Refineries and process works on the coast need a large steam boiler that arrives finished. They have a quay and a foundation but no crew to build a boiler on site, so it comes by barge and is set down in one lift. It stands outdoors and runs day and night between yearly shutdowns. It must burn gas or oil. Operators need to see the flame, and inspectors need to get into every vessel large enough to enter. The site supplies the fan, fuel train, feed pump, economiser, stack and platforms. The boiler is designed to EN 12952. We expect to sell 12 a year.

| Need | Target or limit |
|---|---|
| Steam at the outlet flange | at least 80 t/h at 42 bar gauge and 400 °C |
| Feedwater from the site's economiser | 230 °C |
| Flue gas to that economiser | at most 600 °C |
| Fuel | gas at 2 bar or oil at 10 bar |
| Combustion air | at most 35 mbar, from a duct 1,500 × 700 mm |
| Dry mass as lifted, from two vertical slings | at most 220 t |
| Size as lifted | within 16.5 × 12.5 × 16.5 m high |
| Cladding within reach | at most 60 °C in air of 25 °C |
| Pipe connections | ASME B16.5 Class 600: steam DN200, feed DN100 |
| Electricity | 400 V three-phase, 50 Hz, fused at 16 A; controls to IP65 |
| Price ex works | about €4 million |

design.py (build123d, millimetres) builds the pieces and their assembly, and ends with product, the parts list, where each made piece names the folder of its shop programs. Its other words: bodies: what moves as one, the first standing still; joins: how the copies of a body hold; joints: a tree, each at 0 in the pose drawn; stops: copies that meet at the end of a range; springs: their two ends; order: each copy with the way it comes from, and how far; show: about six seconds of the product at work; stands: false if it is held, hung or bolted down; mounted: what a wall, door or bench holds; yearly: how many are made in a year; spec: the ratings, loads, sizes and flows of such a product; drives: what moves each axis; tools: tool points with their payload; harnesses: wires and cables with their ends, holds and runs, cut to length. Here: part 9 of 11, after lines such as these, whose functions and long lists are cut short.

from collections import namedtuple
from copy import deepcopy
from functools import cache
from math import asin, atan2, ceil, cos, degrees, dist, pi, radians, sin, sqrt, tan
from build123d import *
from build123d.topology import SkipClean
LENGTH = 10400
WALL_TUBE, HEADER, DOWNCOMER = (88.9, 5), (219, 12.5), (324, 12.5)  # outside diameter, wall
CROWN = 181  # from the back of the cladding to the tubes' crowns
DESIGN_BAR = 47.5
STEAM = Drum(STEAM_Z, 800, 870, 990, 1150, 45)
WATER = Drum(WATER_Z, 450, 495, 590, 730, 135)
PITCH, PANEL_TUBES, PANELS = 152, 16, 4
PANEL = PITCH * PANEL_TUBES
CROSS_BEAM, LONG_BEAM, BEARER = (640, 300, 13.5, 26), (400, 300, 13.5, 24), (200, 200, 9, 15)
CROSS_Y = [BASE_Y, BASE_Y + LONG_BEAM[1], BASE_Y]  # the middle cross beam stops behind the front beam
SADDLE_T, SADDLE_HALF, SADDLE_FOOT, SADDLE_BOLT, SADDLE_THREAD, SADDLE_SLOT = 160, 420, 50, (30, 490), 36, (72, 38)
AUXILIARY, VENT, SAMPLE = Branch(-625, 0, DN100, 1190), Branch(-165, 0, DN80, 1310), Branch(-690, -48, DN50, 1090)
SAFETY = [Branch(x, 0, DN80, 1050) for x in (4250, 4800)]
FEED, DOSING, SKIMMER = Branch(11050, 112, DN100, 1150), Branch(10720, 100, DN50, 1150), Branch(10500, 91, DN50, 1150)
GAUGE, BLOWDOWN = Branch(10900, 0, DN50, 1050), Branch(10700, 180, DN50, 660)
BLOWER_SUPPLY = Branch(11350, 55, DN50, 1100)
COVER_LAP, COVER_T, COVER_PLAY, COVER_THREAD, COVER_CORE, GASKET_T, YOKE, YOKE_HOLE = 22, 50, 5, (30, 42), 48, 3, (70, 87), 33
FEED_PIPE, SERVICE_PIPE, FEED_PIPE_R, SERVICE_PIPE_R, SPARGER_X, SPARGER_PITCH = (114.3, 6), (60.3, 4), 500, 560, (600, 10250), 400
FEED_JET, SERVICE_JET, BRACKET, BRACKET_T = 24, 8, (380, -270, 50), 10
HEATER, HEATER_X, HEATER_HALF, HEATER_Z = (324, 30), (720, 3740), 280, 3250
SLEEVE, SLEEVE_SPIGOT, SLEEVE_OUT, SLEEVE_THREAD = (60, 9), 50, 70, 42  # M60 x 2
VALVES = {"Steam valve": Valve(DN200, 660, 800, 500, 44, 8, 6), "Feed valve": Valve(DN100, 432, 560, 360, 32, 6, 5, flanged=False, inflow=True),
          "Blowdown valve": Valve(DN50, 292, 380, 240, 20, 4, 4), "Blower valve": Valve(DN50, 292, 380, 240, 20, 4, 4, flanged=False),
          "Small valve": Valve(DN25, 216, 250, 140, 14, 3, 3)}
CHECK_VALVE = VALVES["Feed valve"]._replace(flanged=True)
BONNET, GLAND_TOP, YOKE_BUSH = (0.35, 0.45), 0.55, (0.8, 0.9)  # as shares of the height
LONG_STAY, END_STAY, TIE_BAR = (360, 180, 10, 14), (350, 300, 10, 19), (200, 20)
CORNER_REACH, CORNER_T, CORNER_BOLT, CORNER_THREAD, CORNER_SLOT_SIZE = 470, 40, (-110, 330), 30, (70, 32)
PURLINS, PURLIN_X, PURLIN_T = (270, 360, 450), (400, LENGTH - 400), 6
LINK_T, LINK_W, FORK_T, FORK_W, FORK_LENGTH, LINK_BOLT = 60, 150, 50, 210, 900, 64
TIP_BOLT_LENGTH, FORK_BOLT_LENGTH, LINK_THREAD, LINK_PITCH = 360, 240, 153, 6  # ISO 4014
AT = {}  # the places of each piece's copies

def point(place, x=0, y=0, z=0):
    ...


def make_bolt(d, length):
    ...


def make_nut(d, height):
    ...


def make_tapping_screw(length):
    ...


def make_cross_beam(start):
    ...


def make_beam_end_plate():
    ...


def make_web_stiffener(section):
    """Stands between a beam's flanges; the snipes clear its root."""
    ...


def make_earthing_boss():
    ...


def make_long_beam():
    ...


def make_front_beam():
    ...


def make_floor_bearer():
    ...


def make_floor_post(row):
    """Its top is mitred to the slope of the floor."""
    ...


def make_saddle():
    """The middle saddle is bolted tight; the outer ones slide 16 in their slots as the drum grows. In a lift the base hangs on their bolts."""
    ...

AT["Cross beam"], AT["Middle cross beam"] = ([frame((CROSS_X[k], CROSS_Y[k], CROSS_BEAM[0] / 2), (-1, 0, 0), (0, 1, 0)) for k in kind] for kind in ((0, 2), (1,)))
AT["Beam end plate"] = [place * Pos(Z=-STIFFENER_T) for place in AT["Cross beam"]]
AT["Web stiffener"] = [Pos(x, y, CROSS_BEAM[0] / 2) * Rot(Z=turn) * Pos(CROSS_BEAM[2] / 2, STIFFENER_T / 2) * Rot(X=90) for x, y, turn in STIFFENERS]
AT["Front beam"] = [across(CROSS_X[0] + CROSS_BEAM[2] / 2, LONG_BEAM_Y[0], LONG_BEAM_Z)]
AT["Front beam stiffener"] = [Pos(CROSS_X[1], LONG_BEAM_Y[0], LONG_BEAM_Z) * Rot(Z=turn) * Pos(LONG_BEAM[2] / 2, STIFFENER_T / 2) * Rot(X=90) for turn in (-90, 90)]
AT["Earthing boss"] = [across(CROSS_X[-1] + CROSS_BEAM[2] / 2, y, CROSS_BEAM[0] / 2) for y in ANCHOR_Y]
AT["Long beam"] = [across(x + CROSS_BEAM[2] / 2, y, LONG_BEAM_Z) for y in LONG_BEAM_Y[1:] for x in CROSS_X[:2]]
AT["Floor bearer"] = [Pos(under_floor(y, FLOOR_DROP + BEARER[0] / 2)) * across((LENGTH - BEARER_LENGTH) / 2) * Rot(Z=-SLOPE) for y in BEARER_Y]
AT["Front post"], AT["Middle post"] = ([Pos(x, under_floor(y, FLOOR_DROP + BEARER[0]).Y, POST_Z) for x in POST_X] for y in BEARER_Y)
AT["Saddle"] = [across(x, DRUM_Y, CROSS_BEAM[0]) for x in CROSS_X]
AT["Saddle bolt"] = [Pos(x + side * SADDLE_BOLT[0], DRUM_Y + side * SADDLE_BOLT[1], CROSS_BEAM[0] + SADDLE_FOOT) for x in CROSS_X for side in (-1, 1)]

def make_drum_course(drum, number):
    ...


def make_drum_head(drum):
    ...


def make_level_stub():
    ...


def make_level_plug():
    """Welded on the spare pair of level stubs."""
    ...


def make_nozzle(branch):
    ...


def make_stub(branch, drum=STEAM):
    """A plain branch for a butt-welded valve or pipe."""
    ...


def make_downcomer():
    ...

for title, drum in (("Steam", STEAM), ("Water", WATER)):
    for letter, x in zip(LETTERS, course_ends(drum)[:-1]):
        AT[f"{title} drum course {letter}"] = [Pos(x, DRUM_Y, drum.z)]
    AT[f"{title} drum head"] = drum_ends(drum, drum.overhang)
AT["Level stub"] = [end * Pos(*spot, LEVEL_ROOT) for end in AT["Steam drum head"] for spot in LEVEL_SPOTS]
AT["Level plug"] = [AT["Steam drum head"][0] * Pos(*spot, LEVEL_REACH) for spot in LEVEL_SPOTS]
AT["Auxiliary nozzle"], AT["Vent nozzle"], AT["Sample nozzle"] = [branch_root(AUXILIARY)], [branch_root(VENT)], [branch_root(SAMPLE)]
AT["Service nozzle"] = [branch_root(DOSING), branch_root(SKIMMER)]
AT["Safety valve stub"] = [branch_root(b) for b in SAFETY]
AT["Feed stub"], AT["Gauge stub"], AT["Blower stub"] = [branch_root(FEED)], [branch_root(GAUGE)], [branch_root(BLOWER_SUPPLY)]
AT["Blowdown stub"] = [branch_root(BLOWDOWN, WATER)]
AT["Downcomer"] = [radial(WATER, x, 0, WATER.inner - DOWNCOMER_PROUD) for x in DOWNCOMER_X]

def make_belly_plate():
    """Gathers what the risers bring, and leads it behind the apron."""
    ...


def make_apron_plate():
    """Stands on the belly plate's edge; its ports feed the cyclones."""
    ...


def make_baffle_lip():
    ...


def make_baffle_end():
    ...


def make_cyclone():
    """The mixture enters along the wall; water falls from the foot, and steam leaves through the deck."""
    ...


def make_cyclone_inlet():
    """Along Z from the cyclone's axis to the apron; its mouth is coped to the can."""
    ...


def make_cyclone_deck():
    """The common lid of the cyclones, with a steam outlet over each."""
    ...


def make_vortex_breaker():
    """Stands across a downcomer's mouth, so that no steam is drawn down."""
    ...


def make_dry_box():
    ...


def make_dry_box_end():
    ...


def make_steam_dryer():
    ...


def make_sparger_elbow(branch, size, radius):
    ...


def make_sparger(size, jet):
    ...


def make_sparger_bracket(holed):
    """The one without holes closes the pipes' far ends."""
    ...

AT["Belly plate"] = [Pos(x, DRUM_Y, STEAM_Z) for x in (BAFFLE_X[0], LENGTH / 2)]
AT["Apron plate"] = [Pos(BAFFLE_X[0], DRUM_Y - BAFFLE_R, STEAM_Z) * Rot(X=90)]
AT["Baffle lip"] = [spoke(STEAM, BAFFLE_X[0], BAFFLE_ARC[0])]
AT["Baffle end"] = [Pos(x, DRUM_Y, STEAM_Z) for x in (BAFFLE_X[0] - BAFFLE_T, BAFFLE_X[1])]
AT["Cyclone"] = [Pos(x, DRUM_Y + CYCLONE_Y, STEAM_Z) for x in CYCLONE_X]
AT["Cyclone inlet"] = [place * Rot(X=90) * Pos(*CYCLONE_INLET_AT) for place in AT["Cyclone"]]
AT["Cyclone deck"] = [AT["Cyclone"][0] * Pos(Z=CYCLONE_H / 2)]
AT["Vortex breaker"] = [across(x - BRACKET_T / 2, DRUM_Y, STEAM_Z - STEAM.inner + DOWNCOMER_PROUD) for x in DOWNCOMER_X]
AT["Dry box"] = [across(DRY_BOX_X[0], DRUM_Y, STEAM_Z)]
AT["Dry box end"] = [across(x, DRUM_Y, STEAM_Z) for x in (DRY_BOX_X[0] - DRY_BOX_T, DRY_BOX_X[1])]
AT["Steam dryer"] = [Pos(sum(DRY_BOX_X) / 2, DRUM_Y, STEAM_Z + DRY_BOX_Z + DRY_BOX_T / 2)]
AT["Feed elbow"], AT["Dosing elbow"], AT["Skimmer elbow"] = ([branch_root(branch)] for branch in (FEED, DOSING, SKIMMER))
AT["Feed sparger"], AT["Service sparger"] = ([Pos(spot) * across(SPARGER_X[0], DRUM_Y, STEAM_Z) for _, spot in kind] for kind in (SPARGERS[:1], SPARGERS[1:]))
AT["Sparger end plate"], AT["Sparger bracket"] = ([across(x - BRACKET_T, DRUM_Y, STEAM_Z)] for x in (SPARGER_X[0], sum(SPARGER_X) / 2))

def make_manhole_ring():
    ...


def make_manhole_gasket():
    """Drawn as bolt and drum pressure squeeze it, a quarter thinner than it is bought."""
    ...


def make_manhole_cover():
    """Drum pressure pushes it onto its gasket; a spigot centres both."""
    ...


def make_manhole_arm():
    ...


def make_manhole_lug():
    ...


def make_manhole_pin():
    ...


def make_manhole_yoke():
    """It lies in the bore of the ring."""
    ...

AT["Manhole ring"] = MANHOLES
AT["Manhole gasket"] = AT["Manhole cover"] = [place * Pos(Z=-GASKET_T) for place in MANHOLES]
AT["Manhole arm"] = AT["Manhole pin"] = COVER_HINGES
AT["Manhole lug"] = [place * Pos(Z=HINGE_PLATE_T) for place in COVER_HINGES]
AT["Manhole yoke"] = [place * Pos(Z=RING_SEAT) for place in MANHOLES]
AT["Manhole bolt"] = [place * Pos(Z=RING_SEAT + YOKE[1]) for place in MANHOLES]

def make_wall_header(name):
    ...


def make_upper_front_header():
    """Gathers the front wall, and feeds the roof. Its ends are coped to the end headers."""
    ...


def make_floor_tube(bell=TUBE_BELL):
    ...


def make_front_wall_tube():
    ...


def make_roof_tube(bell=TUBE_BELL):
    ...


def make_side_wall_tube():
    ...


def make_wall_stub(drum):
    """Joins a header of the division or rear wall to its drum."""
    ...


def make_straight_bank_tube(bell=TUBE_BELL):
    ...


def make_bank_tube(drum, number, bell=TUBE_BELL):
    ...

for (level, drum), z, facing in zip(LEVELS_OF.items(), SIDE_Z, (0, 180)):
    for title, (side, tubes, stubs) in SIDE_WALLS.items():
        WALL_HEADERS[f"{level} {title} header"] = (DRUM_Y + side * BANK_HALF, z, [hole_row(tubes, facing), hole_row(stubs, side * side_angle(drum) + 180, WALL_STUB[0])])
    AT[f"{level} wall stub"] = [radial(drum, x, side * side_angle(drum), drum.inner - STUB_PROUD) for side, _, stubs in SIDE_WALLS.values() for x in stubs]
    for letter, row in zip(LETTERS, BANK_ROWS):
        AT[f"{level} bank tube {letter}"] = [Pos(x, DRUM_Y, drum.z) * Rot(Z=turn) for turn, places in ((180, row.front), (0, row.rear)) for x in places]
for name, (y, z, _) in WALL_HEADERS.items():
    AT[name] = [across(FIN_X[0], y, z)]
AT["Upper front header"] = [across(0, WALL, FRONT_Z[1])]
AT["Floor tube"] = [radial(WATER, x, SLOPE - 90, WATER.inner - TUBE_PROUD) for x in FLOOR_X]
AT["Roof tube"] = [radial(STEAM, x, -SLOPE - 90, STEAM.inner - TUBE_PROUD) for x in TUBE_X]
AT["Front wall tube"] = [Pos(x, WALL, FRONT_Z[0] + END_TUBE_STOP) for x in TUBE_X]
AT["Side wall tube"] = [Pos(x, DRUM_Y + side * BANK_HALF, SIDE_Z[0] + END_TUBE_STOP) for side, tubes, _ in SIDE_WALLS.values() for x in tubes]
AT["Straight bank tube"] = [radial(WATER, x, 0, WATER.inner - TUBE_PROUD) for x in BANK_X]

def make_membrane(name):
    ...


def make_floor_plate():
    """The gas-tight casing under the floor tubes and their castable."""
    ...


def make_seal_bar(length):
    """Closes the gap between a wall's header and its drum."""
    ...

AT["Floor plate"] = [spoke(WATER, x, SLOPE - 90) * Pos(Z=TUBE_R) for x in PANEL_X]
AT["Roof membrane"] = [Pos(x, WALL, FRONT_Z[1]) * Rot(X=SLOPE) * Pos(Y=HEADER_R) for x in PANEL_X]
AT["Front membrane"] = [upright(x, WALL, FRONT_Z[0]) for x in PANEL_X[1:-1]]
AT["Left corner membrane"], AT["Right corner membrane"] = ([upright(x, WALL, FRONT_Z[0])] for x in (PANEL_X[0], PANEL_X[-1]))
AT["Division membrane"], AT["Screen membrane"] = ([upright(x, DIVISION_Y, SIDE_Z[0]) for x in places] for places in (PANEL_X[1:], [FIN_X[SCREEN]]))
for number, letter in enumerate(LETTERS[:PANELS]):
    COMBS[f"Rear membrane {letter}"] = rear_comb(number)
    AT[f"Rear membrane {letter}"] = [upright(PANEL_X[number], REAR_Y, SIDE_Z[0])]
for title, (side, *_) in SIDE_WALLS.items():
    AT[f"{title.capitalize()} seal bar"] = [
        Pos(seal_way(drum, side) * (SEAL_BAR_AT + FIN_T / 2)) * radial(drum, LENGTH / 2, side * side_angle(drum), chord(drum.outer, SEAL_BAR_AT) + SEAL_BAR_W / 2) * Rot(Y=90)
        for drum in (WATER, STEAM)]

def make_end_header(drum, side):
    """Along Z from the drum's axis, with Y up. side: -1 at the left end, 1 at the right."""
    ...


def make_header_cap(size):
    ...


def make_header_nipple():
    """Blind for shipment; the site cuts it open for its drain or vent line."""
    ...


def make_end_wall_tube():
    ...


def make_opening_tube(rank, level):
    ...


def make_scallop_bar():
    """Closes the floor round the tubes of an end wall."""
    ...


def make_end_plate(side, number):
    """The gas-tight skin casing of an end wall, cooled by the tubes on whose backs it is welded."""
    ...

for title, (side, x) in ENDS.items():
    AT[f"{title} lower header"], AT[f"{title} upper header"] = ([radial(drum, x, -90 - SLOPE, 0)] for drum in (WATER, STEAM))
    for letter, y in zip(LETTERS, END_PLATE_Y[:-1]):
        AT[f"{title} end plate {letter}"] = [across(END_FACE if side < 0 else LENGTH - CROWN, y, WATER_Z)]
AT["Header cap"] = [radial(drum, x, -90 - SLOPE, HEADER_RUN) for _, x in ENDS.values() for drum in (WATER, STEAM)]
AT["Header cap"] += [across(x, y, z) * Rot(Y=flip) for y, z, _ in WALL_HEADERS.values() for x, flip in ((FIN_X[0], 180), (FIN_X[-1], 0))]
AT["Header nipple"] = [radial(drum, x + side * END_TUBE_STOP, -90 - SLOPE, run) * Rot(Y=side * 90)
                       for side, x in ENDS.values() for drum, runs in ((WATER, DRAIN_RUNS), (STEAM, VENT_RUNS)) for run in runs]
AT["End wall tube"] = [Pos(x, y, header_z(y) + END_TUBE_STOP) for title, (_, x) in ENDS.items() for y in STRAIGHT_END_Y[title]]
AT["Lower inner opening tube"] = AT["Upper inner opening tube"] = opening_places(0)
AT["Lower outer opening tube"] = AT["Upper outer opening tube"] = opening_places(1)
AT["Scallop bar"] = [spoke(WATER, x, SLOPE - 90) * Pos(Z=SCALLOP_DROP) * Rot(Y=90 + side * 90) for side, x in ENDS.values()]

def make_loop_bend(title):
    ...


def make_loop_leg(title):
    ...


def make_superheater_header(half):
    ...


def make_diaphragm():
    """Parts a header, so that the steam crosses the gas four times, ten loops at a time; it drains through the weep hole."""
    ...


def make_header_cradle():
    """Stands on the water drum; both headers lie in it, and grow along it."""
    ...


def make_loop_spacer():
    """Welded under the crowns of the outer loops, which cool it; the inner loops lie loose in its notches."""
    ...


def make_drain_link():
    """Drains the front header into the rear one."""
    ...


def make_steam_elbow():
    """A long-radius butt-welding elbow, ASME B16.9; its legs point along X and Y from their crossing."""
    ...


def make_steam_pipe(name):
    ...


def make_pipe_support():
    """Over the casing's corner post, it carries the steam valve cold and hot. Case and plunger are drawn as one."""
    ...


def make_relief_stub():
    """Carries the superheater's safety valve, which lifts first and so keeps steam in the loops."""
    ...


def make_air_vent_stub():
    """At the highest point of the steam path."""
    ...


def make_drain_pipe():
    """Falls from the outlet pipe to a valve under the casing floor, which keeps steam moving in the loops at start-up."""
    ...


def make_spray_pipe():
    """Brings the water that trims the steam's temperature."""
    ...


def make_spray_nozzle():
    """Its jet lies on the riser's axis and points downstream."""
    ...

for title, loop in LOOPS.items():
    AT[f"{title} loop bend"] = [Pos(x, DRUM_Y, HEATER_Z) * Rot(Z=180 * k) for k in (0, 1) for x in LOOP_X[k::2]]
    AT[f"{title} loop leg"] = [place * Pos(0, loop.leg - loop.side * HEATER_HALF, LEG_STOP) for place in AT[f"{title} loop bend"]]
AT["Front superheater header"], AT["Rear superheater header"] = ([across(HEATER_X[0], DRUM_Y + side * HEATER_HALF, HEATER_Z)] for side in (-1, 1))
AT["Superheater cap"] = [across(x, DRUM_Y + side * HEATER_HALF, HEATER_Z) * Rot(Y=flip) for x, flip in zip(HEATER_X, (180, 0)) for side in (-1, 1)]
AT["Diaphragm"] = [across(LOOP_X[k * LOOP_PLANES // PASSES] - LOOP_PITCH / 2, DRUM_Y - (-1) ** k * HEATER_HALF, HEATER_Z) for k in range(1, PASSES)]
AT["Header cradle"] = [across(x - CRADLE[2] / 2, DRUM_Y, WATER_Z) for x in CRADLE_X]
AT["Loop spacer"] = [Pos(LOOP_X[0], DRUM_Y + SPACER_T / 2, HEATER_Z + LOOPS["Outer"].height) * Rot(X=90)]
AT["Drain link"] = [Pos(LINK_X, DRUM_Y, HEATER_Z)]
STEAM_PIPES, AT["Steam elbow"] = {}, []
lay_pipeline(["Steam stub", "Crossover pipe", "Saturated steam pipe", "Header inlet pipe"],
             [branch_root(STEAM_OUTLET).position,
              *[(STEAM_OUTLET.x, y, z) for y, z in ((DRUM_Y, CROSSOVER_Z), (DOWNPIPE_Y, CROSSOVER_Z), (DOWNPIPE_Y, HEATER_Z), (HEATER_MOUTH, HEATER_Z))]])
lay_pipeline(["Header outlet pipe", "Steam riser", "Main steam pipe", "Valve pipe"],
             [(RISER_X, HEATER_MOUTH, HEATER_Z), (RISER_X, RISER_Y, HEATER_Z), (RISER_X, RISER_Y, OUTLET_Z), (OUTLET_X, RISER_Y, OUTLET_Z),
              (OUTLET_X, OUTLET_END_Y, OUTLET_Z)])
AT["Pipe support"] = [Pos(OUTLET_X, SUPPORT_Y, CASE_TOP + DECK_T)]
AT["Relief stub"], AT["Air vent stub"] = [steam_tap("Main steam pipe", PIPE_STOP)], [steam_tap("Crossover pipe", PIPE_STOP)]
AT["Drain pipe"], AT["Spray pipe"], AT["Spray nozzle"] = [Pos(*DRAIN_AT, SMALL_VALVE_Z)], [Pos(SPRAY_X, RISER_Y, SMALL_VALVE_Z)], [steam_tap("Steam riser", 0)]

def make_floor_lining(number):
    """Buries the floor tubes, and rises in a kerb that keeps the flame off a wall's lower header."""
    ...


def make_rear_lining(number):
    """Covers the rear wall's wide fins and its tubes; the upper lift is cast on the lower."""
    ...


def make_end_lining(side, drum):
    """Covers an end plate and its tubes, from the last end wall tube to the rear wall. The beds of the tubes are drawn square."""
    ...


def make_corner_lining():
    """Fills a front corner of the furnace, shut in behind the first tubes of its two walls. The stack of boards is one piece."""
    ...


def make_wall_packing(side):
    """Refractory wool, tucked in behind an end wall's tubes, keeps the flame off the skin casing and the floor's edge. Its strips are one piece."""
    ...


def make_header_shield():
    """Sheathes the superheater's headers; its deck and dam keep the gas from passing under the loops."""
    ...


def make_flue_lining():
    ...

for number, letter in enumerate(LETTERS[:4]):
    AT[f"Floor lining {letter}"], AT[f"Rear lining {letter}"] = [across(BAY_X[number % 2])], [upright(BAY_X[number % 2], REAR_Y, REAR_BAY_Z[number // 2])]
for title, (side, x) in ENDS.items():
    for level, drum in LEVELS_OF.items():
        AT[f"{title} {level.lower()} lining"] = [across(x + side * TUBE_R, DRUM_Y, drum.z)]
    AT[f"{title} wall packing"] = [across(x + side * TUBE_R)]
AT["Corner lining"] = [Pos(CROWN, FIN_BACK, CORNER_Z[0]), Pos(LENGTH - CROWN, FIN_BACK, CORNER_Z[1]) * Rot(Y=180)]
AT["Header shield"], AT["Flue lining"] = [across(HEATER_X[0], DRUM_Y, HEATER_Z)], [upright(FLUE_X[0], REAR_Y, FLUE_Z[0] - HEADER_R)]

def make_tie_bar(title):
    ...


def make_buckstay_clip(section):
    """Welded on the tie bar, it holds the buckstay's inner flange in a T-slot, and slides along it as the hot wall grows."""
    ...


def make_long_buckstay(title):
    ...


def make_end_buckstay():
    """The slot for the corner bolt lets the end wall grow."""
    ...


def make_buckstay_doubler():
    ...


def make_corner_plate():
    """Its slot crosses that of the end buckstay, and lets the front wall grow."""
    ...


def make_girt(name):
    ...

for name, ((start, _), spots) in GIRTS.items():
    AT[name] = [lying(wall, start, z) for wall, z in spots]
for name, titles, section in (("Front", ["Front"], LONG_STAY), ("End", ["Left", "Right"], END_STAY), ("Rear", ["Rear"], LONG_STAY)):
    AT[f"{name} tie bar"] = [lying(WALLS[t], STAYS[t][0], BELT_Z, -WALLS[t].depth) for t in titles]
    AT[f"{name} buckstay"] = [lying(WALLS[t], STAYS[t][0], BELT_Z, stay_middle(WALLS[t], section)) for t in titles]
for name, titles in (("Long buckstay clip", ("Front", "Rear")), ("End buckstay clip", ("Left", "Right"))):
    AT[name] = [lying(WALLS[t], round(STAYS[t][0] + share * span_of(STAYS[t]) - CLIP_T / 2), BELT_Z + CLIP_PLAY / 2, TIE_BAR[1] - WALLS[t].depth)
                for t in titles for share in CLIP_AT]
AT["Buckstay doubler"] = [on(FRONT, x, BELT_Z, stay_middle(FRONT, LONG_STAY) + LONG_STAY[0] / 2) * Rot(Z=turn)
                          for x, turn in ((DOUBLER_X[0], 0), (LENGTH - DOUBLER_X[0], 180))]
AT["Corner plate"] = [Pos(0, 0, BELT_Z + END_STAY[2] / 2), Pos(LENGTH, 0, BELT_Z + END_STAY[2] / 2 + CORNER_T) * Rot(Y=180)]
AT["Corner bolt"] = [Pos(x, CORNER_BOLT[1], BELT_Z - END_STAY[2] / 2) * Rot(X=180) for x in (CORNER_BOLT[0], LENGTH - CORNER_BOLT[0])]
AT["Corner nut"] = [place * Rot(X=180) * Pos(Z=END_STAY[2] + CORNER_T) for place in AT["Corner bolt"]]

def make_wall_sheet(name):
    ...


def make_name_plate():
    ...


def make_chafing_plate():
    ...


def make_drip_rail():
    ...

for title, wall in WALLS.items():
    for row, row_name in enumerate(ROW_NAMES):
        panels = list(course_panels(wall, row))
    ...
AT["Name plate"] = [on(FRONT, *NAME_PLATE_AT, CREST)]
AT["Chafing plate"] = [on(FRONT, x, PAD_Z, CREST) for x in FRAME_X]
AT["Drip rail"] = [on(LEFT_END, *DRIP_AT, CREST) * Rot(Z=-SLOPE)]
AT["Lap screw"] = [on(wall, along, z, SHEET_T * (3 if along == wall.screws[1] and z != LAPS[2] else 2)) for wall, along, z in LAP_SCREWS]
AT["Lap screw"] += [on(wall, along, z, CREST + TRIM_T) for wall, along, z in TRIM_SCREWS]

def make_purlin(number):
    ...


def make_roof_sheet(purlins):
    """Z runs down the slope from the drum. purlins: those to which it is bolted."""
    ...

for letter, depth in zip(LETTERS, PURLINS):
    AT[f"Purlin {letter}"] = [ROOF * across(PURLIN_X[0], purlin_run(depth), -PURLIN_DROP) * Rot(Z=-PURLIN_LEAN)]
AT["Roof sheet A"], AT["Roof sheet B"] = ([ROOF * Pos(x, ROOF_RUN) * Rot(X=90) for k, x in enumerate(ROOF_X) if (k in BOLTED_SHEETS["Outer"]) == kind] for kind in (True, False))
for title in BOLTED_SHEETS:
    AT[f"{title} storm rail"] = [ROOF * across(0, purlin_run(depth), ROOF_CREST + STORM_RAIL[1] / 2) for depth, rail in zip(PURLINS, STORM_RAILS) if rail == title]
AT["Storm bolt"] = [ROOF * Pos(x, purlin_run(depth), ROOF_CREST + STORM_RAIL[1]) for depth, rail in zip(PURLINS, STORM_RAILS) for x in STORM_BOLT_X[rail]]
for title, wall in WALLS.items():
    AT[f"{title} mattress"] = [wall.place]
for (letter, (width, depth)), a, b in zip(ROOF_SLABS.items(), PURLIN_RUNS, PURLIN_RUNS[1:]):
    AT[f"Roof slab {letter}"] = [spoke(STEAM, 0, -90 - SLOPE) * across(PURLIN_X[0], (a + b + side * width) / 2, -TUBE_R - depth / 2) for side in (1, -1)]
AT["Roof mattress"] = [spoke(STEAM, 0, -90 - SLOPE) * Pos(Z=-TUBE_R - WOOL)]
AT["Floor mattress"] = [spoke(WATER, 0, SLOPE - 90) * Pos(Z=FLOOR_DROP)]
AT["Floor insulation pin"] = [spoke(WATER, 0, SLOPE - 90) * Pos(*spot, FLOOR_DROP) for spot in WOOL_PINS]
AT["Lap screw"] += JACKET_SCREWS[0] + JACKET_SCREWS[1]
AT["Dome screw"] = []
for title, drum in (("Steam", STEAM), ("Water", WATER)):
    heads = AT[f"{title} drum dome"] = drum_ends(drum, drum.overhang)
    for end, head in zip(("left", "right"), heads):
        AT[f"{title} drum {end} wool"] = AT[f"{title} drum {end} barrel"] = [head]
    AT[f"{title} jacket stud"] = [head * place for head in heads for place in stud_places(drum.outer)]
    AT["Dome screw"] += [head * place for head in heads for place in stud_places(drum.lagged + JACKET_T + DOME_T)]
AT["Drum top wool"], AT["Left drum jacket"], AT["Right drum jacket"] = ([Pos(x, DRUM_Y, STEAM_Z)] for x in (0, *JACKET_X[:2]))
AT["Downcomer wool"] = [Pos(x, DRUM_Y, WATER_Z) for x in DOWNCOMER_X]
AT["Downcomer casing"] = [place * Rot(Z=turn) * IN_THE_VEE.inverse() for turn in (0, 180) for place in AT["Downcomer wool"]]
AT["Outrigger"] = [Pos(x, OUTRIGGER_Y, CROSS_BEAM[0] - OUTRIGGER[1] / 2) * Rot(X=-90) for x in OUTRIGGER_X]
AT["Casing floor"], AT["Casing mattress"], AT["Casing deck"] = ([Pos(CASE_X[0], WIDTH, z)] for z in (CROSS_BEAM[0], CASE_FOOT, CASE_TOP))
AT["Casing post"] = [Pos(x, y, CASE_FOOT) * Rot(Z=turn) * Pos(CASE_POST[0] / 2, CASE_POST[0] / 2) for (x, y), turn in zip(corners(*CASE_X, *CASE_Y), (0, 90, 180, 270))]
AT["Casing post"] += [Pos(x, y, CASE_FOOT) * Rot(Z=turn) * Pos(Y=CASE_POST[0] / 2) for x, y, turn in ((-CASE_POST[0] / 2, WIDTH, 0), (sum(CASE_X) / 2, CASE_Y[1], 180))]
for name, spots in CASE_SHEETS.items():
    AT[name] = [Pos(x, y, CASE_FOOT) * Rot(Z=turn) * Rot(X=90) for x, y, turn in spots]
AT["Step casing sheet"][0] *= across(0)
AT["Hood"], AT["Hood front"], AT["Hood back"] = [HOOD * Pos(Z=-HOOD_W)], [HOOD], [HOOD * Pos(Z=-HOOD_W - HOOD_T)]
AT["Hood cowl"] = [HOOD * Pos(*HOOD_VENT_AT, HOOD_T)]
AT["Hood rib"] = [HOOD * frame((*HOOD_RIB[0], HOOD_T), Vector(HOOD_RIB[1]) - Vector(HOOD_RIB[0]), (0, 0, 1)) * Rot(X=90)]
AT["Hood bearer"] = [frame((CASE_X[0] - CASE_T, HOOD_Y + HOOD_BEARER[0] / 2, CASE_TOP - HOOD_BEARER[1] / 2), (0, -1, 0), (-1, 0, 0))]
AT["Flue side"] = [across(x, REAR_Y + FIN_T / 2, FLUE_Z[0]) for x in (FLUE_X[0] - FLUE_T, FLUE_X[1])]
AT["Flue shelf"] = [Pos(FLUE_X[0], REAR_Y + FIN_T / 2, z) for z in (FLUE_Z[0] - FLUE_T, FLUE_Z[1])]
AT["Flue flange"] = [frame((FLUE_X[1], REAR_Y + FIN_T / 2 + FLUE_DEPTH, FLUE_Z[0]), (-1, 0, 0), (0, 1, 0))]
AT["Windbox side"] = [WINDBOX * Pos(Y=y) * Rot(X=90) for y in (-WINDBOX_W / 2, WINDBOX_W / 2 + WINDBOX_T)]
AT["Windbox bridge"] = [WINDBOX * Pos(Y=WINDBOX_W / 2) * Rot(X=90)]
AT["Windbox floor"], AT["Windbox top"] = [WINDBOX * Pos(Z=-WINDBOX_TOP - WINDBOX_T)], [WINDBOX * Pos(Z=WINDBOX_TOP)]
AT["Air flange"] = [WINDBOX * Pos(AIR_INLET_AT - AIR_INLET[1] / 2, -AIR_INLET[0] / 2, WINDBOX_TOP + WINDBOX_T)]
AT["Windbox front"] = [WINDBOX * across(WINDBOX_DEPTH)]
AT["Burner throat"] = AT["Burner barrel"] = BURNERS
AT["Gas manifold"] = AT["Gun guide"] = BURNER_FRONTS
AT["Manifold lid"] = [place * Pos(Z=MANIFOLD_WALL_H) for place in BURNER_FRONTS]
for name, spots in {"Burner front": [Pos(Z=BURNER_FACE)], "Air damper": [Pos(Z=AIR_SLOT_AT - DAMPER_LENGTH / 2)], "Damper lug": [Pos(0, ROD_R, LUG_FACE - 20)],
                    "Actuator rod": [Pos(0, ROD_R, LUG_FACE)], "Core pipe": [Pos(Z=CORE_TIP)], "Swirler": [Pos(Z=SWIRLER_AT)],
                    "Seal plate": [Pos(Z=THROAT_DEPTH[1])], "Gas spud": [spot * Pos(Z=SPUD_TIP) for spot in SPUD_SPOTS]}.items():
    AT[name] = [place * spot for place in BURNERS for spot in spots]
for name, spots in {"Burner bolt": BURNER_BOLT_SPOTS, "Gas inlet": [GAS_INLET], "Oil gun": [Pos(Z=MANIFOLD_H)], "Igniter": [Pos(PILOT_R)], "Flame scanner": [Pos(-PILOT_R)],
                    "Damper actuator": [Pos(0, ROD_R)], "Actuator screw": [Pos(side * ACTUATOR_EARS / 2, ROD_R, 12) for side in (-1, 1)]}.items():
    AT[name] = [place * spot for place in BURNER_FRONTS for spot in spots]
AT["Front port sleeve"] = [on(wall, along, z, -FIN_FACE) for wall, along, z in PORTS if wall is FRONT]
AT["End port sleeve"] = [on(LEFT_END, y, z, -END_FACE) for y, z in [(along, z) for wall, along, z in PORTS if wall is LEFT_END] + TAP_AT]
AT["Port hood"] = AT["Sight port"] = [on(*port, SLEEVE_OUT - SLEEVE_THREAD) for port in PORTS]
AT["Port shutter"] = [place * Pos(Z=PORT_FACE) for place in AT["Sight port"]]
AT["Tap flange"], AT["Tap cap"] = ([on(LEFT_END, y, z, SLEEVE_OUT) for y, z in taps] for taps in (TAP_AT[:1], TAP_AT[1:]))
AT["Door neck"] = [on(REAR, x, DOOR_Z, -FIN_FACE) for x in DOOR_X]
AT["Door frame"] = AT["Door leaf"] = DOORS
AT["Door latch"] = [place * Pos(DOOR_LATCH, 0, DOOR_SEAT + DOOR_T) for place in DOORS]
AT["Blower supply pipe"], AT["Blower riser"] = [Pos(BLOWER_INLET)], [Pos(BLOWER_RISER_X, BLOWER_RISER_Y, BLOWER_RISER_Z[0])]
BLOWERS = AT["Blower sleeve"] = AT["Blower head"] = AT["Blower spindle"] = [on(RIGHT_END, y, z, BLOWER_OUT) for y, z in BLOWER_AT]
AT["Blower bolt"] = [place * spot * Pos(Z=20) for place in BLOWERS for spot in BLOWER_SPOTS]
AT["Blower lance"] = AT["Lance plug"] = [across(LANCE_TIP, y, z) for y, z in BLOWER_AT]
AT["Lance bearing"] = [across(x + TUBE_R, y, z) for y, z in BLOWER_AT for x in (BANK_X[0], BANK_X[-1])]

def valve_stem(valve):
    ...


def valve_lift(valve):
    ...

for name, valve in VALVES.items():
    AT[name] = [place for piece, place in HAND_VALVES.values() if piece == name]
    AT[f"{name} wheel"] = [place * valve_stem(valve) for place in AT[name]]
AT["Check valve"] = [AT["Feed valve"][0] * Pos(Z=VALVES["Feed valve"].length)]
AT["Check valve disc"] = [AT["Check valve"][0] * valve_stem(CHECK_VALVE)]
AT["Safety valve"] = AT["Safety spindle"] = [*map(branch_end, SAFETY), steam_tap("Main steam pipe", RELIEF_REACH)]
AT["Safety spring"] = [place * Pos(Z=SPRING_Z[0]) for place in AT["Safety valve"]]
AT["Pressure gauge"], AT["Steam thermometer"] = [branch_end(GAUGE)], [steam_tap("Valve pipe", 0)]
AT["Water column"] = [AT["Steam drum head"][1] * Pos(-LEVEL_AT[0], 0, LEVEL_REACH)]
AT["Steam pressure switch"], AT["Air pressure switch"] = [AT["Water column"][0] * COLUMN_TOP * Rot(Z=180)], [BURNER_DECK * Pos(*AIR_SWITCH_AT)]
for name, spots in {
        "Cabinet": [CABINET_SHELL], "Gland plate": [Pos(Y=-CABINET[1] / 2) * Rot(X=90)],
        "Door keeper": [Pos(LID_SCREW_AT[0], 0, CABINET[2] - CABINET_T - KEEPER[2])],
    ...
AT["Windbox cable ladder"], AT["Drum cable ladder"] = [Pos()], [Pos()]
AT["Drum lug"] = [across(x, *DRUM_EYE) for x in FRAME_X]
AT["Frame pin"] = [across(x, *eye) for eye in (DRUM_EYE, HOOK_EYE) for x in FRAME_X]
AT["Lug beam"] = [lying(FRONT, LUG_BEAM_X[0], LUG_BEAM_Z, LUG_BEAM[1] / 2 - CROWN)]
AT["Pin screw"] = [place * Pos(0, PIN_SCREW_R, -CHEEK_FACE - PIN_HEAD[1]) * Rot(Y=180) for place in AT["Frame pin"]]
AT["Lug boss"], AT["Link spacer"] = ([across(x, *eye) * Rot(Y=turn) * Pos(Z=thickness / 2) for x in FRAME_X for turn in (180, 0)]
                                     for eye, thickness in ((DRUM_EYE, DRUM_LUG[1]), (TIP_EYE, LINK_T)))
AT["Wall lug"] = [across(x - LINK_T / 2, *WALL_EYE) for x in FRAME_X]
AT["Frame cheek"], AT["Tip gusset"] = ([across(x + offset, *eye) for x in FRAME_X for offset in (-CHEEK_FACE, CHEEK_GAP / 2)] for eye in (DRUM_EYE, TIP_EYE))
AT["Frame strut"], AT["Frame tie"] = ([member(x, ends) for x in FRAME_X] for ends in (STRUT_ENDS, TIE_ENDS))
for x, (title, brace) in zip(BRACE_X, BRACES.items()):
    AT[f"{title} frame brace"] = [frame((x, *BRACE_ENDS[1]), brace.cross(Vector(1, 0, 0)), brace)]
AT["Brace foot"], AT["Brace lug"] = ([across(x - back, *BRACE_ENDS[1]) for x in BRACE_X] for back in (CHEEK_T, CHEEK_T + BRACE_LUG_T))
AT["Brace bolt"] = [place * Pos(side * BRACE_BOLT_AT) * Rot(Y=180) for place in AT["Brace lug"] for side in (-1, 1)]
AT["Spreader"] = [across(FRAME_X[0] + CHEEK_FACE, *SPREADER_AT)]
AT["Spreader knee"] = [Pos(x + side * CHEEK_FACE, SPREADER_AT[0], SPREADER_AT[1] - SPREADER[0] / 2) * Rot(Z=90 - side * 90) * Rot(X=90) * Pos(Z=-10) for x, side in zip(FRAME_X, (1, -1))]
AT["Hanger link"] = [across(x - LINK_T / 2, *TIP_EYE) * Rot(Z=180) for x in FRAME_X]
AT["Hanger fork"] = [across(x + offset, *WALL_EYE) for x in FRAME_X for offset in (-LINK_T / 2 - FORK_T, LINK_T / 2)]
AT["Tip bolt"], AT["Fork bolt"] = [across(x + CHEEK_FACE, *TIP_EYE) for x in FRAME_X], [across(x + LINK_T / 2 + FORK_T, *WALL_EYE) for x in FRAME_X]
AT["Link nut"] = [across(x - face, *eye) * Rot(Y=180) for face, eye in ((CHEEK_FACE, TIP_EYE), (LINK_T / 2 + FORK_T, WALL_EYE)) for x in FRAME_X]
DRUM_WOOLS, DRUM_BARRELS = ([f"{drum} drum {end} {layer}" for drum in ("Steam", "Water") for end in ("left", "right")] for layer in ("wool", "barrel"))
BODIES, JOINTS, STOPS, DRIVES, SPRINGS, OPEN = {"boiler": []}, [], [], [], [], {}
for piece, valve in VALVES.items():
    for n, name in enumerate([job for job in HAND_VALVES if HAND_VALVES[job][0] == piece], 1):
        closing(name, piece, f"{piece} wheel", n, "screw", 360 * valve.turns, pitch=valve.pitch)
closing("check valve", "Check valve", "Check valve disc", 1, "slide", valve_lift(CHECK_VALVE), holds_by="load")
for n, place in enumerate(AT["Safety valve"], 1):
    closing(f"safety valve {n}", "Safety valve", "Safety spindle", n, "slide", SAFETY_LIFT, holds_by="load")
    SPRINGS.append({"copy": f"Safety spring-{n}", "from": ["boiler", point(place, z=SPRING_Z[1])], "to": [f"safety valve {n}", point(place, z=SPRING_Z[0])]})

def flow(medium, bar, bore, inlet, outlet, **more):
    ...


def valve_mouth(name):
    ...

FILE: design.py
def boiler_flow(bore, valve, outlet=None):
    """From the feed flange through the boiler to an outlet, which this valve opens and shuts."""
    feeding = {name: OPEN[name] for name in ("check valve", "feed valve")}
    return flow("water", DESIGN_BAR, bore, AT["Check valve"][0] * Pos(Z=CHECK_VALVE.length), outlet or valve_mouth(valve),
                open={**feeding, valve: OPEN[valve]}, shut={**feeding, valve: 0})


# ---------------------------------------------------------------- Pieces

def made(material, finish, *names, **more):
    return {name: {"folder": name.lower().replace(" ", "_"), "material": material, "finish": finish, **more} for name in names}


def bought(what, material, finish, grams, **more):
    """grams: by piece; the pieces of one call are one unit."""
    return {name: {"bought": what, "material": material, "finish": finish, "grams": mass, **more} for name, mass in grams.items()}


def thread(male, d, pitch, start, end):
    return [{"male": male, "d": d, "pitch": pitch, "from": [0, 0, start], "to": [0, 0, end]}]


def globe_valve(name, finish, body_kg, wheel_kg):
    valve = VALVES[name]
    what = f"globe valve, bore {valve.size.bore}, Class 600, " + ("one end flanged" if valve.flanged else "welding ends")
    low, high = (share * valve.height for share in YOKE_BUSH)
    bush = [{"male": False, "d": valve.stem, "pitch": valve.pitch, "from": point(valve_stem(valve), z=low), "to": point(valve_stem(valve), z=high)}]
    return {**bought(what, "steel", finish, {name: 1000 * body_kg}, threads=bush),
            **bought(what, "steel", finish, {f"{name} wheel": 1000 * wheel_kg}, threads=thread(True, valve.stem, valve.pitch, low - valve_lift(valve), high))}


def link_bolt(name, length, grams):
    return bought(f"hexagon bolt M{LINK_BOLT} x {length}, 8.8, part threaded", "steel", "zinc steel", {name: grams},
                  threads=thread(True, LINK_BOLT, LINK_PITCH, LINK_THREAD - length, -length))


def sleeve_thread(depth):
    return thread(True, SLEEVE[0], 2, depth + SLEEVE_OUT - SLEEVE_THREAD, depth + SLEEVE_OUT)


def copies(piece, name):
    return [place * piece for place in AT[name]]


P355, S355, S235, STAINLESS, ALUMINIUM = "pressure vessel steel P355", "structural steel S355", "mild steel S235", "stainless steel 304", "aluminium 3003-H14"
BLACK, DARK, SLATE, GREY, WHITE, PRIMER = (f"#{colour} paint" for colour in ("1b2024", "2b3440", "4a6074", "a9b9c6", "e2eeee", "7d4032"))
BRIGHT = "#c6dcea aluminium"
WOOL_KG = {"Roof mattress": 100, "Floor mattress": 600, "Front mattress": 825, "Left mattress": 635, "Right mattress": 565, "Rear mattress": 450,
           "Casing mattress": 605, "Drum top wool": 425, **dict(zip(DRUM_WOOLS, (125, 125, 34, 34)))}
PACKING_KG = {"Left wall packing": 60, "Right wall packing": 130}
HOT = {"Burner throat": 1200, "Burner barrel": 150, "Burner front": 50, "Main steam pipe": 400}  # fired by 2 x 38 MW of gas or oil
ACTUATOR = "linear actuator 24 V 90 W, 2500 N, stroke 280, self-locking, with limit switches, potentiometer and M23 socket"
BLOWER = "rotary soot blower head with poppet valve, worm gearbox 560:1, motor 400 V 180 W, cam switch, M23 socket and cable clamp"
PORT = "furnace sight port M60 with glass, purge cock and swing shutter"
SAFETY_VALVE = "full-lift safety valve DN80 x DN100 with open spring, 400 C, set between 45 and 48.5 bar"
STOP = "emergency stop button 22 mm, latching, with two break contacts 24 V and tie bar"
DEVICE_RATINGS = {  # and grams
    "Isolator": ("switch disconnector 4-pole 400 V 25 A, lockable", 300), "Circuit breaker": ("miniature circuit breaker 1-pole and neutral 230 V C6, 6 kA", 220),
    "Power supply": ("rail power supply 230 V to 24 V DC 10 A", 900), "Motor starter": ("motor starter 400 V 0.63 A with breaker, overload trip, 24 V contactor and looping terminals", 700),
    "Burner controller": ("burner safety controller 24 V with flame and level inputs, fused outputs (dampers 5 A, others 2 A) and ignition relays 230 V", 600),
    "Terminal strip": ("72 rail terminals 4 mm2 with earth terminals, plug-in bridges, partitions and end clamps", 900)}


if __name__ == "__main__":
    assembly = Compound(children=[
        *copies(make_cross_beam(CROSS_Y[0]), "Cross beam"),  # Cross beam
        *copies(make_cross_beam(CROSS_Y[1]), "Middle cross beam"),  # Middle cross beam
        *copies(make_beam_end_plate(), "Beam end plate"),  # Beam end plate
        *copies(make_web_stiffener(CROSS_BEAM), "Web stiffener"),  # Web stiffener
        *copies(make_front_beam(), "Front beam"),  # Front beam
        *copies(make_web_stiffener(LONG_BEAM), "Front beam stiffener"),  # Front beam stiffener
        *copies(make_earthing_boss(), "Earthing boss"),  # Earthing boss
        *copies(make_long_beam(), "Long beam"),  # Long beam
        *copies(make_floor_bearer(), "Floor bearer"),  # Floor bearer
        *copies(make_floor_post(0), "Front post"),  # Front post
        *copies(make_floor_post(1), "Middle post"),  # Middle post
        *copies(make_saddle(), "Saddle"),  # Saddle
        *copies(make_bolt(SADDLE_THREAD, 80), "Saddle bolt"),  # Saddle bolt
        *copies(make_drum_course(STEAM, 0), "Steam drum course A"),  # Steam drum course A
        *copies(make_drum_course(STEAM, 1), "Steam drum course B"),  # Steam drum course B
        *copies(make_drum_course(STEAM, 2), "Steam drum course C"),  # Steam drum course C
        *copies(make_drum_course(STEAM, 3), "Steam drum course D"),  # Steam drum course D
        *copies(make_drum_head(STEAM), "Steam drum head"),  # Steam drum head
        *copies(make_drum_course(WATER, 0), "Water drum course A"),  # Water drum course A
        *copies(make_drum_course(WATER, 1), "Water drum course B"),  # Water drum course B
        *copies(make_drum_course(WATER, 2), "Water drum course C"),  # Water drum course C
        *copies(make_drum_course(WATER, 3), "Water drum course D"),  # Water drum course D
        *copies(make_drum_head(WATER), "Water drum head"),  # Water drum head
        *copies(make_level_stub(), "Level stub"),  # Level stub
        *copies(make_level_plug(), "Level plug"),  # Level plug
        *copies(make_nozzle(AUXILIARY), "Auxiliary nozzle"),  # Auxiliary nozzle
        *copies(make_nozzle(VENT), "Vent nozzle"),  # Vent nozzle
        *copies(make_nozzle(SAMPLE), "Sample nozzle"),  # Sample nozzle
        *copies(make_nozzle(DOSING), "Service nozzle"),  # Service nozzle
        *copies(make_stub(SAFETY[0]), "Safety valve stub"),  # Safety valve stub
        *copies(make_stub(FEED), "Feed stub"),  # Feed stub
        *copies(make_stub(GAUGE), "Gauge stub"),  # Gauge stub
        *copies(make_stub(BLOWER_SUPPLY), "Blower stub"),  # Blower stub
        *copies(make_stub(BLOWDOWN, WATER), "Blowdown stub"),  # Blowdown stub
        *copies(make_downcomer(), "Downcomer"),  # Downcomer
        *copies(make_belly_plate(), "Belly plate"),  # Belly plate
        *copies(make_apron_plate(), "Apron plate"),  # Apron plate
        *copies(make_baffle_lip(), "Baffle lip"),  # Baffle lip

        *copies(make_baffle_end(), "Baffle end"),  # Baffle end
        *copies(make_cyclone(), "Cyclone"),  # Cyclone
        *copies(make_cyclone_inlet(), "Cyclone inlet"),  # Cyclone inlet
        *copies(make_cyclone_deck(), "Cyclone deck"),  # Cyclone deck
        *copies(make_vortex_breaker(), "Vortex breaker"),  # Vortex breaker
        *copies(make_dry_box(), "Dry box"),  # Dry box
        *copies(make_dry_box_end(), "Dry box end"),  # Dry box end
        *copies(make_steam_dryer(), "Steam dryer"),  # Steam dryer
        *copies(make_sparger_elbow(FEED, FEED_PIPE, FEED_PIPE_R), "Feed elbow"),  # Feed elbow
        *copies(make_sparger_elbow(DOSING, SERVICE_PIPE, SERVICE_PIPE_R), "Dosing elbow"),  # Dosing elbow
        *copies(make_sparger_elbow(SKIMMER, SERVICE_PIPE, SERVICE_PIPE_R), "Skimmer elbow"),  # Skimmer elbow
        *copies(make_sparger(FEED_PIPE, FEED_JET), "Feed sparger"),  # Feed sparger
        *copies(make_sparger(SERVICE_PIPE, SERVICE_JET), "Service sparger"),  # Service sparger
        *copies(make_sparger_bracket(False), "Sparger end plate"),  # Sparger end plate
        *copies(make_sparger_bracket(True), "Sparger bracket"),  # Sparger bracket
        *copies(make_manhole_ring(), "Manhole ring"),  # Manhole ring
        *copies(make_manhole_gasket(), "Manhole gasket"),  # Manhole gasket
        *copies(make_manhole_cover(), "Manhole cover"),  # Manhole cover
        *copies(make_manhole_arm(), "Manhole arm"),  # Manhole arm
        *copies(make_manhole_pin(), "Manhole pin"),  # Manhole pin
        *copies(make_manhole_lug(), "Manhole lug"),  # Manhole lug
        *copies(make_manhole_yoke(), "Manhole yoke"),  # Manhole yoke
        *copies(make_bolt(COVER_THREAD[0], 200), "Manhole bolt"),  # Manhole bolt
        *copies(make_floor_tube(), "Floor tube"),  # Floor tube
        *copies(make_roof_tube(), "Roof tube"),  # Roof tube
        *copies(make_wall_header("Front header"), "Front header"),  # Front header
        *copies(make_wall_header("Lower division header"), "Lower division header"),  # Lower division header
        *copies(make_wall_header("Lower rear header"), "Lower rear header"),  # Lower rear header
        *copies(make_wall_header("Upper division header"), "Upper division header"),  # Upper division header
        *copies(make_wall_header("Upper rear header"), "Upper rear header"),  # Upper rear header
        *copies(make_upper_front_header(), "Upper front header"),  # Upper front header
        *copies(make_front_wall_tube(), "Front wall tube"),  # Front wall tube
        *copies(make_side_wall_tube(), "Side wall tube"),  # Side wall tube
        *copies(make_wall_stub(WATER), "Lower wall stub"),  # Lower wall stub
        *copies(make_wall_stub(STEAM), "Upper wall stub"),  # Upper wall stub
        *copies(make_straight_bank_tube(), "Straight bank tube"),  # Straight bank tube
        *copies(make_bank_tube(WATER, 0), "Lower bank tube A"),  # Lower bank tube A
        *copies(make_bank_tube(WATER, 1), "Lower bank tube B"),  # Lower bank tube B
        *copies(make_bank_tube(WATER, 2), "Lower bank tube C"),  # Lower bank tube C
        *copies(make_bank_tube(WATER, 3), "Lower bank tube D"),  # Lower bank tube D
        *copies(make_bank_tube(STEAM, 0), "Upper bank tube A"),  # Upper bank tube A
        *copies(make_bank_tube(STEAM, 1), "Upper bank tube B"),  # Upper bank tube B
        *copies(make_bank_tube(STEAM, 2), "Upper bank tube C"),  # Upper bank tube C
        *copies(make_bank_tube(STEAM, 3), "Upper bank tube D"),  # Upper bank tube D
        *copies(make_floor_plate(), "Floor plate"),  # Floor plate
        *copies(make_membrane("Roof membrane"), "Roof membrane"),  # Roof membrane
        *copies(make_membrane("Front membrane"), "Front membrane"),  # Front membrane
        *copies(make_membrane("Left corner membrane"), "Left corner membrane"),  # Left corner membrane
        *copies(make_membrane("Right corner membrane"), "Right corner membrane"),  # Right corner membrane
        *copies(make_membrane("Division membrane"), "Division membrane"),  # Division membrane
        *copies(make_membrane("Screen membrane"), "Screen membrane"),  # Screen membrane
        *copies(make_membrane("Rear membrane A"), "Rear membrane A"),  # Rear membrane A
        *copies(make_membrane("Rear membrane B"), "Rear membrane B"),  # Rear membrane B
        *copies(make_membrane("Rear membrane C"), "Rear membrane C"),  # Rear membrane C
        *copies(make_membrane("Rear membrane D"), "Rear membrane D"),  # Rear membrane D
        *copies(make_seal_bar(PANELS * PANEL), "Division seal bar"),  # Division seal bar
        *copies(make_seal_bar(LENGTH - 2 * CROWN), "Rear seal bar"),  # Rear seal bar
        *copies(make_end_header(WATER, -1), "Left lower header"),  # Left lower header
        *copies(make_end_header(STEAM, -1), "Left upper header"),  # Left upper header
        *copies(make_end_plate(-1, 0), "Left end plate A"),  # Left end plate A
        *copies(make_end_plate(-1, 1), "Left end plate B"),  # Left end plate B
        *copies(make_end_plate(-1, 2), "Left end plate C"),  # Left end plate C
        *copies(make_end_header(WATER, 1), "Right lower header"),  # Right lower header
        *copies(make_end_header(STEAM, 1), "Right upper header"),  # Right upper header
        *copies(make_end_plate(1, 0), "Right end plate A"),  # Right end plate A
        *copies(make_end_plate(1, 1), "Right end plate B"),  # Right end plate B
        *copies(make_end_plate(1, 2), "Right end plate C"),  # Right end plate C
        *copies(make_header_cap(HEADER), "Header cap"),  # Header cap
        *copies(make_header_nipple(), "Header nipple"),  # Header nipple
        *copies(make_end_wall_tube(), "End wall tube"),  # End wall tube
        *copies(make_opening_tube(0, 0), "Lower inner opening tube"),  # Lower inner opening tube
        *copies(make_opening_tube(0, 1), "Upper inner opening tube"),  # Upper inner opening tube
        *copies(make_opening_tube(1, 0), "Lower outer opening tube"),  # Lower outer opening tube
        *copies(make_opening_tube(1, 1), "Upper outer opening tube"),  # Upper outer opening tube
        *copies(make_scallop_bar(), "Scallop bar"),  # Scallop bar
        *copies(make_loop_bend("Inner"), "Inner loop bend"),  # Inner loop bend
        *copies(make_loop_leg("Inner"), "Inner loop leg"),  # Inner loop leg
        *copies(make_loop_bend("Outer"), "Outer loop bend"),  # Outer loop bend
        *copies(make_loop_leg("Outer"), "Outer loop leg"),  # Outer loop leg
        *copies(make_superheater_header(0), "Front superheater header"),  # Front superheater header
        *copies(make_superheater_header(1), "Rear superheater header"),  # Rear superheater header
        *copies(make_diaphragm(), "Diaphragm"),  # Diaphragm
        *copies(make_header_cradle(), "Header cradle"),  # Header cradle
        *copies(make_loop_spacer(), "Loop spacer"),  # Loop spacer
        *copies(make_drain_link(), "Drain link"),  # Drain link
        *copies(make_header_cap(HEATER), "Superheater cap"),  # Superheater cap
        *copies(make_steam_elbow(), "Steam elbow"),  # Steam elbow
        *copies(make_steam_pipe("Steam stub"), "Steam stub"),  # Steam stub
        *copies(make_steam_pipe("Crossover pipe"), "Crossover pipe"),  # Crossover pipe
        *copies(make_steam_pipe("Saturated steam pipe"), "Saturated steam pipe"),  # Saturated steam pipe
        *copies(make_steam_pipe("Header inlet pipe"), "Header inlet pipe"),  # Header inlet pipe
        *copies(make_steam_pipe("Header outlet pipe"), "Header outlet pipe"),  # Header outlet pipe
        *copies(make_steam_pipe("Steam riser"), "Steam riser"),  # Steam riser
        *copies(make_steam_pipe("Main steam pipe"), "Main steam pipe"),  # Main steam pipe
        *copies(make_steam_pipe("Valve pipe"), "Valve pipe"),  # Valve pipe
        *copies(make_pipe_support(), "Pipe support"),  # Pipe support
        *copies(make_relief_stub(), "Relief stub"),  # Relief stub
        *copies(make_air_vent_stub(), "Air vent stub"),  # Air vent stub
        *copies(make_drain_pipe(), "Drain pipe"),  # Drain pipe
        *copies(make_spray_pipe(), "Spray pipe"),  # Spray pipe
        *copies(make_spray_nozzle(), "Spray nozzle"),  # Spray nozzle
        *copies(make_floor_lining(0), "Floor lining A"),  # Floor lining A
        *copies(make_floor_lining(1), "Floor lining B"),  # Floor lining B
        *copies(make_floor_lining(2), "Floor lining C"),  # Floor lining C
        *copies(make_floor_lining(3), "Floor lining D"),  # Floor lining D
        *copies(make_rear_lining(0), "Rear lining A"),  # Rear lining A
        *copies(make_rear_lining(1), "Rear lining B"),  # Rear lining B
        *copies(make_rear_lining(2), "Rear lining C"),  # Rear lining C
        *copies(make_rear_lining(3), "Rear lining D"),  # Rear lining D
        *copies(make_end_lining(-1, WATER), "Left lower lining"),  # Left lower lining
        *copies(make_end_lining(-1, STEAM), "Left upper lining"),  # Left upper lining
        *copies(make_end_lining(1, WATER), "Right lower lining"),  # Right lower lining
        *copies(make_end_lining(1, STEAM), "Right upper lining"),  # Right upper lining
        *copies(make_header_shield(), "Header shield"),  # Header shield
        *copies(make_corner_lining(), "Corner lining"),  # Corner lining
        *copies(make_wall_packing(-1), "Left wall packing"),  # Left wall packing
        *copies(make_wall_packing(1), "Right wall packing"),  # Right wall packing
        *copies(make_flue_lining(), "Flue lining"),  # Flue lining
        *copies(make_girt("Front girt"), "Front girt"),  # Front girt
        *copies(make_girt("End girt"), "End girt"),  # End girt
        *copies(make_girt("Rear girt"), "Rear girt"),  # Rear girt
        *copies(make_girt("Short windbox girt"), "Short windbox girt"),  # Short windbox girt
        *copies(make_girt("Long windbox girt"), "Long windbox girt"),  # Long windbox girt
        *copies(make_girt("Flue girt"), "Flue girt"),  # Flue girt
        *copies(make_tie_bar("Front"), "Front tie bar"),  # Front tie bar
        *copies(make_long_buckstay("Front"), "Front buckstay"),  # Front buckstay
        *copies(make_tie_bar("Left"), "End tie bar"),  # End tie bar
        *copies(make_end_buckstay(), "End buckstay"),  # End buckstay
        *copies(make_tie_bar("Rear"), "Rear tie bar"),  # Rear tie bar
        *copies(make_long_buckstay("Rear"), "Rear buckstay"),  # Rear buckstay
        *copies(make_buckstay_doubler(), "Buckstay doubler"),  # Buckstay doubler
        *copies(make_corner_plate(), "Corner plate"),  # Corner plate
        *copies(make_bolt(CORNER_THREAD, 80), "Corner bolt"),  # Corner bolt
        *copies(make_nut(CORNER_THREAD, 25.6), "Corner nut"),  # Corner nut
        *copies(make_buckstay_clip(LONG_STAY), "Long buckstay clip"),  # Long buckstay clip
        *copies(make_buckstay_clip(END_STAY), "End buckstay clip"),  # End buckstay clip
        *copies(make_wall_sheet("Front panel A1"), "Front panel A1"),  # Front panel A1
        *copies(make_wall_sheet("Front panel A2"), "Front panel A2"),  # Front panel A2
        *copies(make_wall_sheet("Front panel B1"), "Front panel B1"),  # Front panel B1
        *copies(make_wall_sheet("Front panel B2"), "Front panel B2"),  # Front panel B2
        *copies(make_wall_sheet("Front panel C1"), "Front panel C1"),  # Front panel C1
        *copies(make_wall_sheet("Front panel C2"), "Front panel C2"),  # Front panel C2
        *copies(make_wall_sheet("Front lower strip"), "Front lower strip"),  # Front lower strip
        *copies(make_wall_sheet("Front upper strip"), "Front upper strip"),  # Front upper strip
        *copies(make_wall_sheet("Front panel D1"), "Front panel D1"),  # Front panel D1
        *copies(make_wall_sheet("Front panel D2"), "Front panel D2"),  # Front panel D2
        *copies(make_wall_sheet("Front panel F1"), "Front panel F1"),  # Front panel F1
        *copies(make_wall_sheet("Front panel F2"), "Front panel F2"),  # Front panel F2
        *copies(make_wall_sheet("Front panel G1"), "Front panel G1"),  # Front panel G1
        *copies(make_wall_sheet("Front panel G2"), "Front panel G2"),  # Front panel G2
        *copies(make_wall_sheet("Left panel A1"), "Left panel A1"),  # Left panel A1
        *copies(make_wall_sheet("Left panel A2"), "Left panel A2"),  # Left panel A2
        *copies(make_wall_sheet("Left panel A3"), "Left panel A3"),  # Left panel A3
        *copies(make_wall_sheet("Left panel B1"), "Left panel B1"),  # Left panel B1
        *copies(make_wall_sheet("Left panel B2"), "Left panel B2"),  # Left panel B2
        *copies(make_wall_sheet("Left panel C1"), "Left panel C1"),  # Left panel C1
        *copies(make_wall_sheet("Left panel C2"), "Left panel C2"),  # Left panel C2
        *copies(make_wall_sheet("Left lower strip"), "Left lower strip"),  # Left lower strip
        *copies(make_wall_sheet("Left upper strip"), "Left upper strip"),  # Left upper strip
        *copies(make_wall_sheet("Left panel D1"), "Left panel D1"),  # Left panel D1
        *copies(make_wall_sheet("Left panel D2"), "Left panel D2"),  # Left panel D2
        *copies(make_wall_sheet("Left panel E1"), "Left panel E1"),  # Left panel E1
        *copies(make_wall_sheet("Left panel F1"), "Left panel F1"),  # Left panel F1
        *copies(make_wall_sheet("Left panel G1"), "Left panel G1"),  # Left panel G1
        *copies(make_wall_sheet("Left panel G2"), "Left panel G2"),  # Left panel G2
        *copies(make_wall_sheet("Left panel G3"), "Left panel G3"),  # Left panel G3
        *copies(make_wall_sheet("Right panel A1"), "Right panel A1"),  # Right panel A1
        *copies(make_wall_sheet("Right panel A2"), "Right panel A2"),  # Right panel A2
        *copies(make_wall_sheet("Right panel A3"), "Right panel A3"),  # Right panel A3
        *copies(make_wall_sheet("Right panel B1"), "Right panel B1"),  # Right panel B1
        *copies(make_wall_sheet("Right panel B2"), "Right panel B2"),  # Right panel B2
        *copies(make_wall_sheet("Right panel C1"), "Right panel C1"),  # Right panel C1
        *copies(make_wall_sheet("Right panel C2"), "Right panel C2"),  # Right panel C2
        *copies(make_wall_sheet("Right lower strip"), "Right lower strip"),  # Right lower strip
        *copies(make_wall_sheet("Right upper strip"), "Right upper strip"),  # Right upper strip
        *copies(make_wall_sheet("Right panel D1"), "Right panel D1"),  # Right panel D1
        *copies(make_wall_sheet("Right panel D2"), "Right panel D2"),  # Right panel D2
        *copies(make_wall_sheet("Right panel E1"), "Right panel E1"),  # Right panel E1
        *copies(make_wall_sheet("Right panel F1"), "Right panel F1"),  # Right panel F1
        *copies(make_wall_sheet("Right panel F2"), "Right panel F2"),  # Right panel F2
        *copies(make_wall_sheet("Right panel G1"), "Right panel G1"),  # Right panel G1
        *copies(make_wall_sheet("Right panel G2"), "Right panel G2"),  # Right panel G2
        *copies(make_wall_sheet("Right panel G3"), "Right panel G3"),  # Right panel G3
        *copies(make_wall_sheet("Rear panel A1"), "Rear panel A1"),  # Rear panel A1
        *copies(make_wall_sheet("Rear panel A2"), "Rear panel A2"),  # Rear panel A2
        *copies(make_wall_sheet("Rear panel B1"), "Rear panel B1"),  # Rear panel B1
        *copies(make_wall_sheet("Rear panel B2"), "Rear panel B2"),  # Rear panel B2
        *copies(make_wall_sheet("Rear panel C1"), "Rear panel C1"),  # Rear panel C1
        *copies(make_wall_sheet("Rear panel C2"), "Rear panel C2"),  # Rear panel C2
        *copies(make_wall_sheet("Rear lower strip"), "Rear lower strip"),  # Rear lower strip
        *copies(make_wall_sheet("Rear upper strip"), "Rear upper strip"),  # Rear upper strip
        *copies(make_wall_sheet("Rear panel E1"), "Rear panel E1"),  # Rear panel E1
        *copies(make_wall_sheet("Rear panel F1"), "Rear panel F1"),  # Rear panel F1
        *copies(make_wall_sheet("Rear panel G"), "Rear panel G"),  # Rear panel G
        *copies(make_name_plate(), "Name plate"),  # Name plate
        *copies(make_chafing_plate(), "Chafing plate"),  # Chafing plate
        *copies(make_drip_rail(), "Drip rail"),  # Drip rail
        *copies(make_tapping_screw(19), "Lap screw"),  # Lap screw
        *copies(make_purlin(0), "Purlin A"),  # Purlin A
        *copies(make_purlin(1), "Purlin B"),  # Purlin B
        *copies(make_purlin(2), "Purlin C"),  # Purlin C
        *copies(make_roof_sheet(PURLINS), "Roof sheet A"),  # Roof sheet A
        *copies(make_roof_sheet(PURLINS[1:2]), "Roof sheet B"),  # Roof sheet B
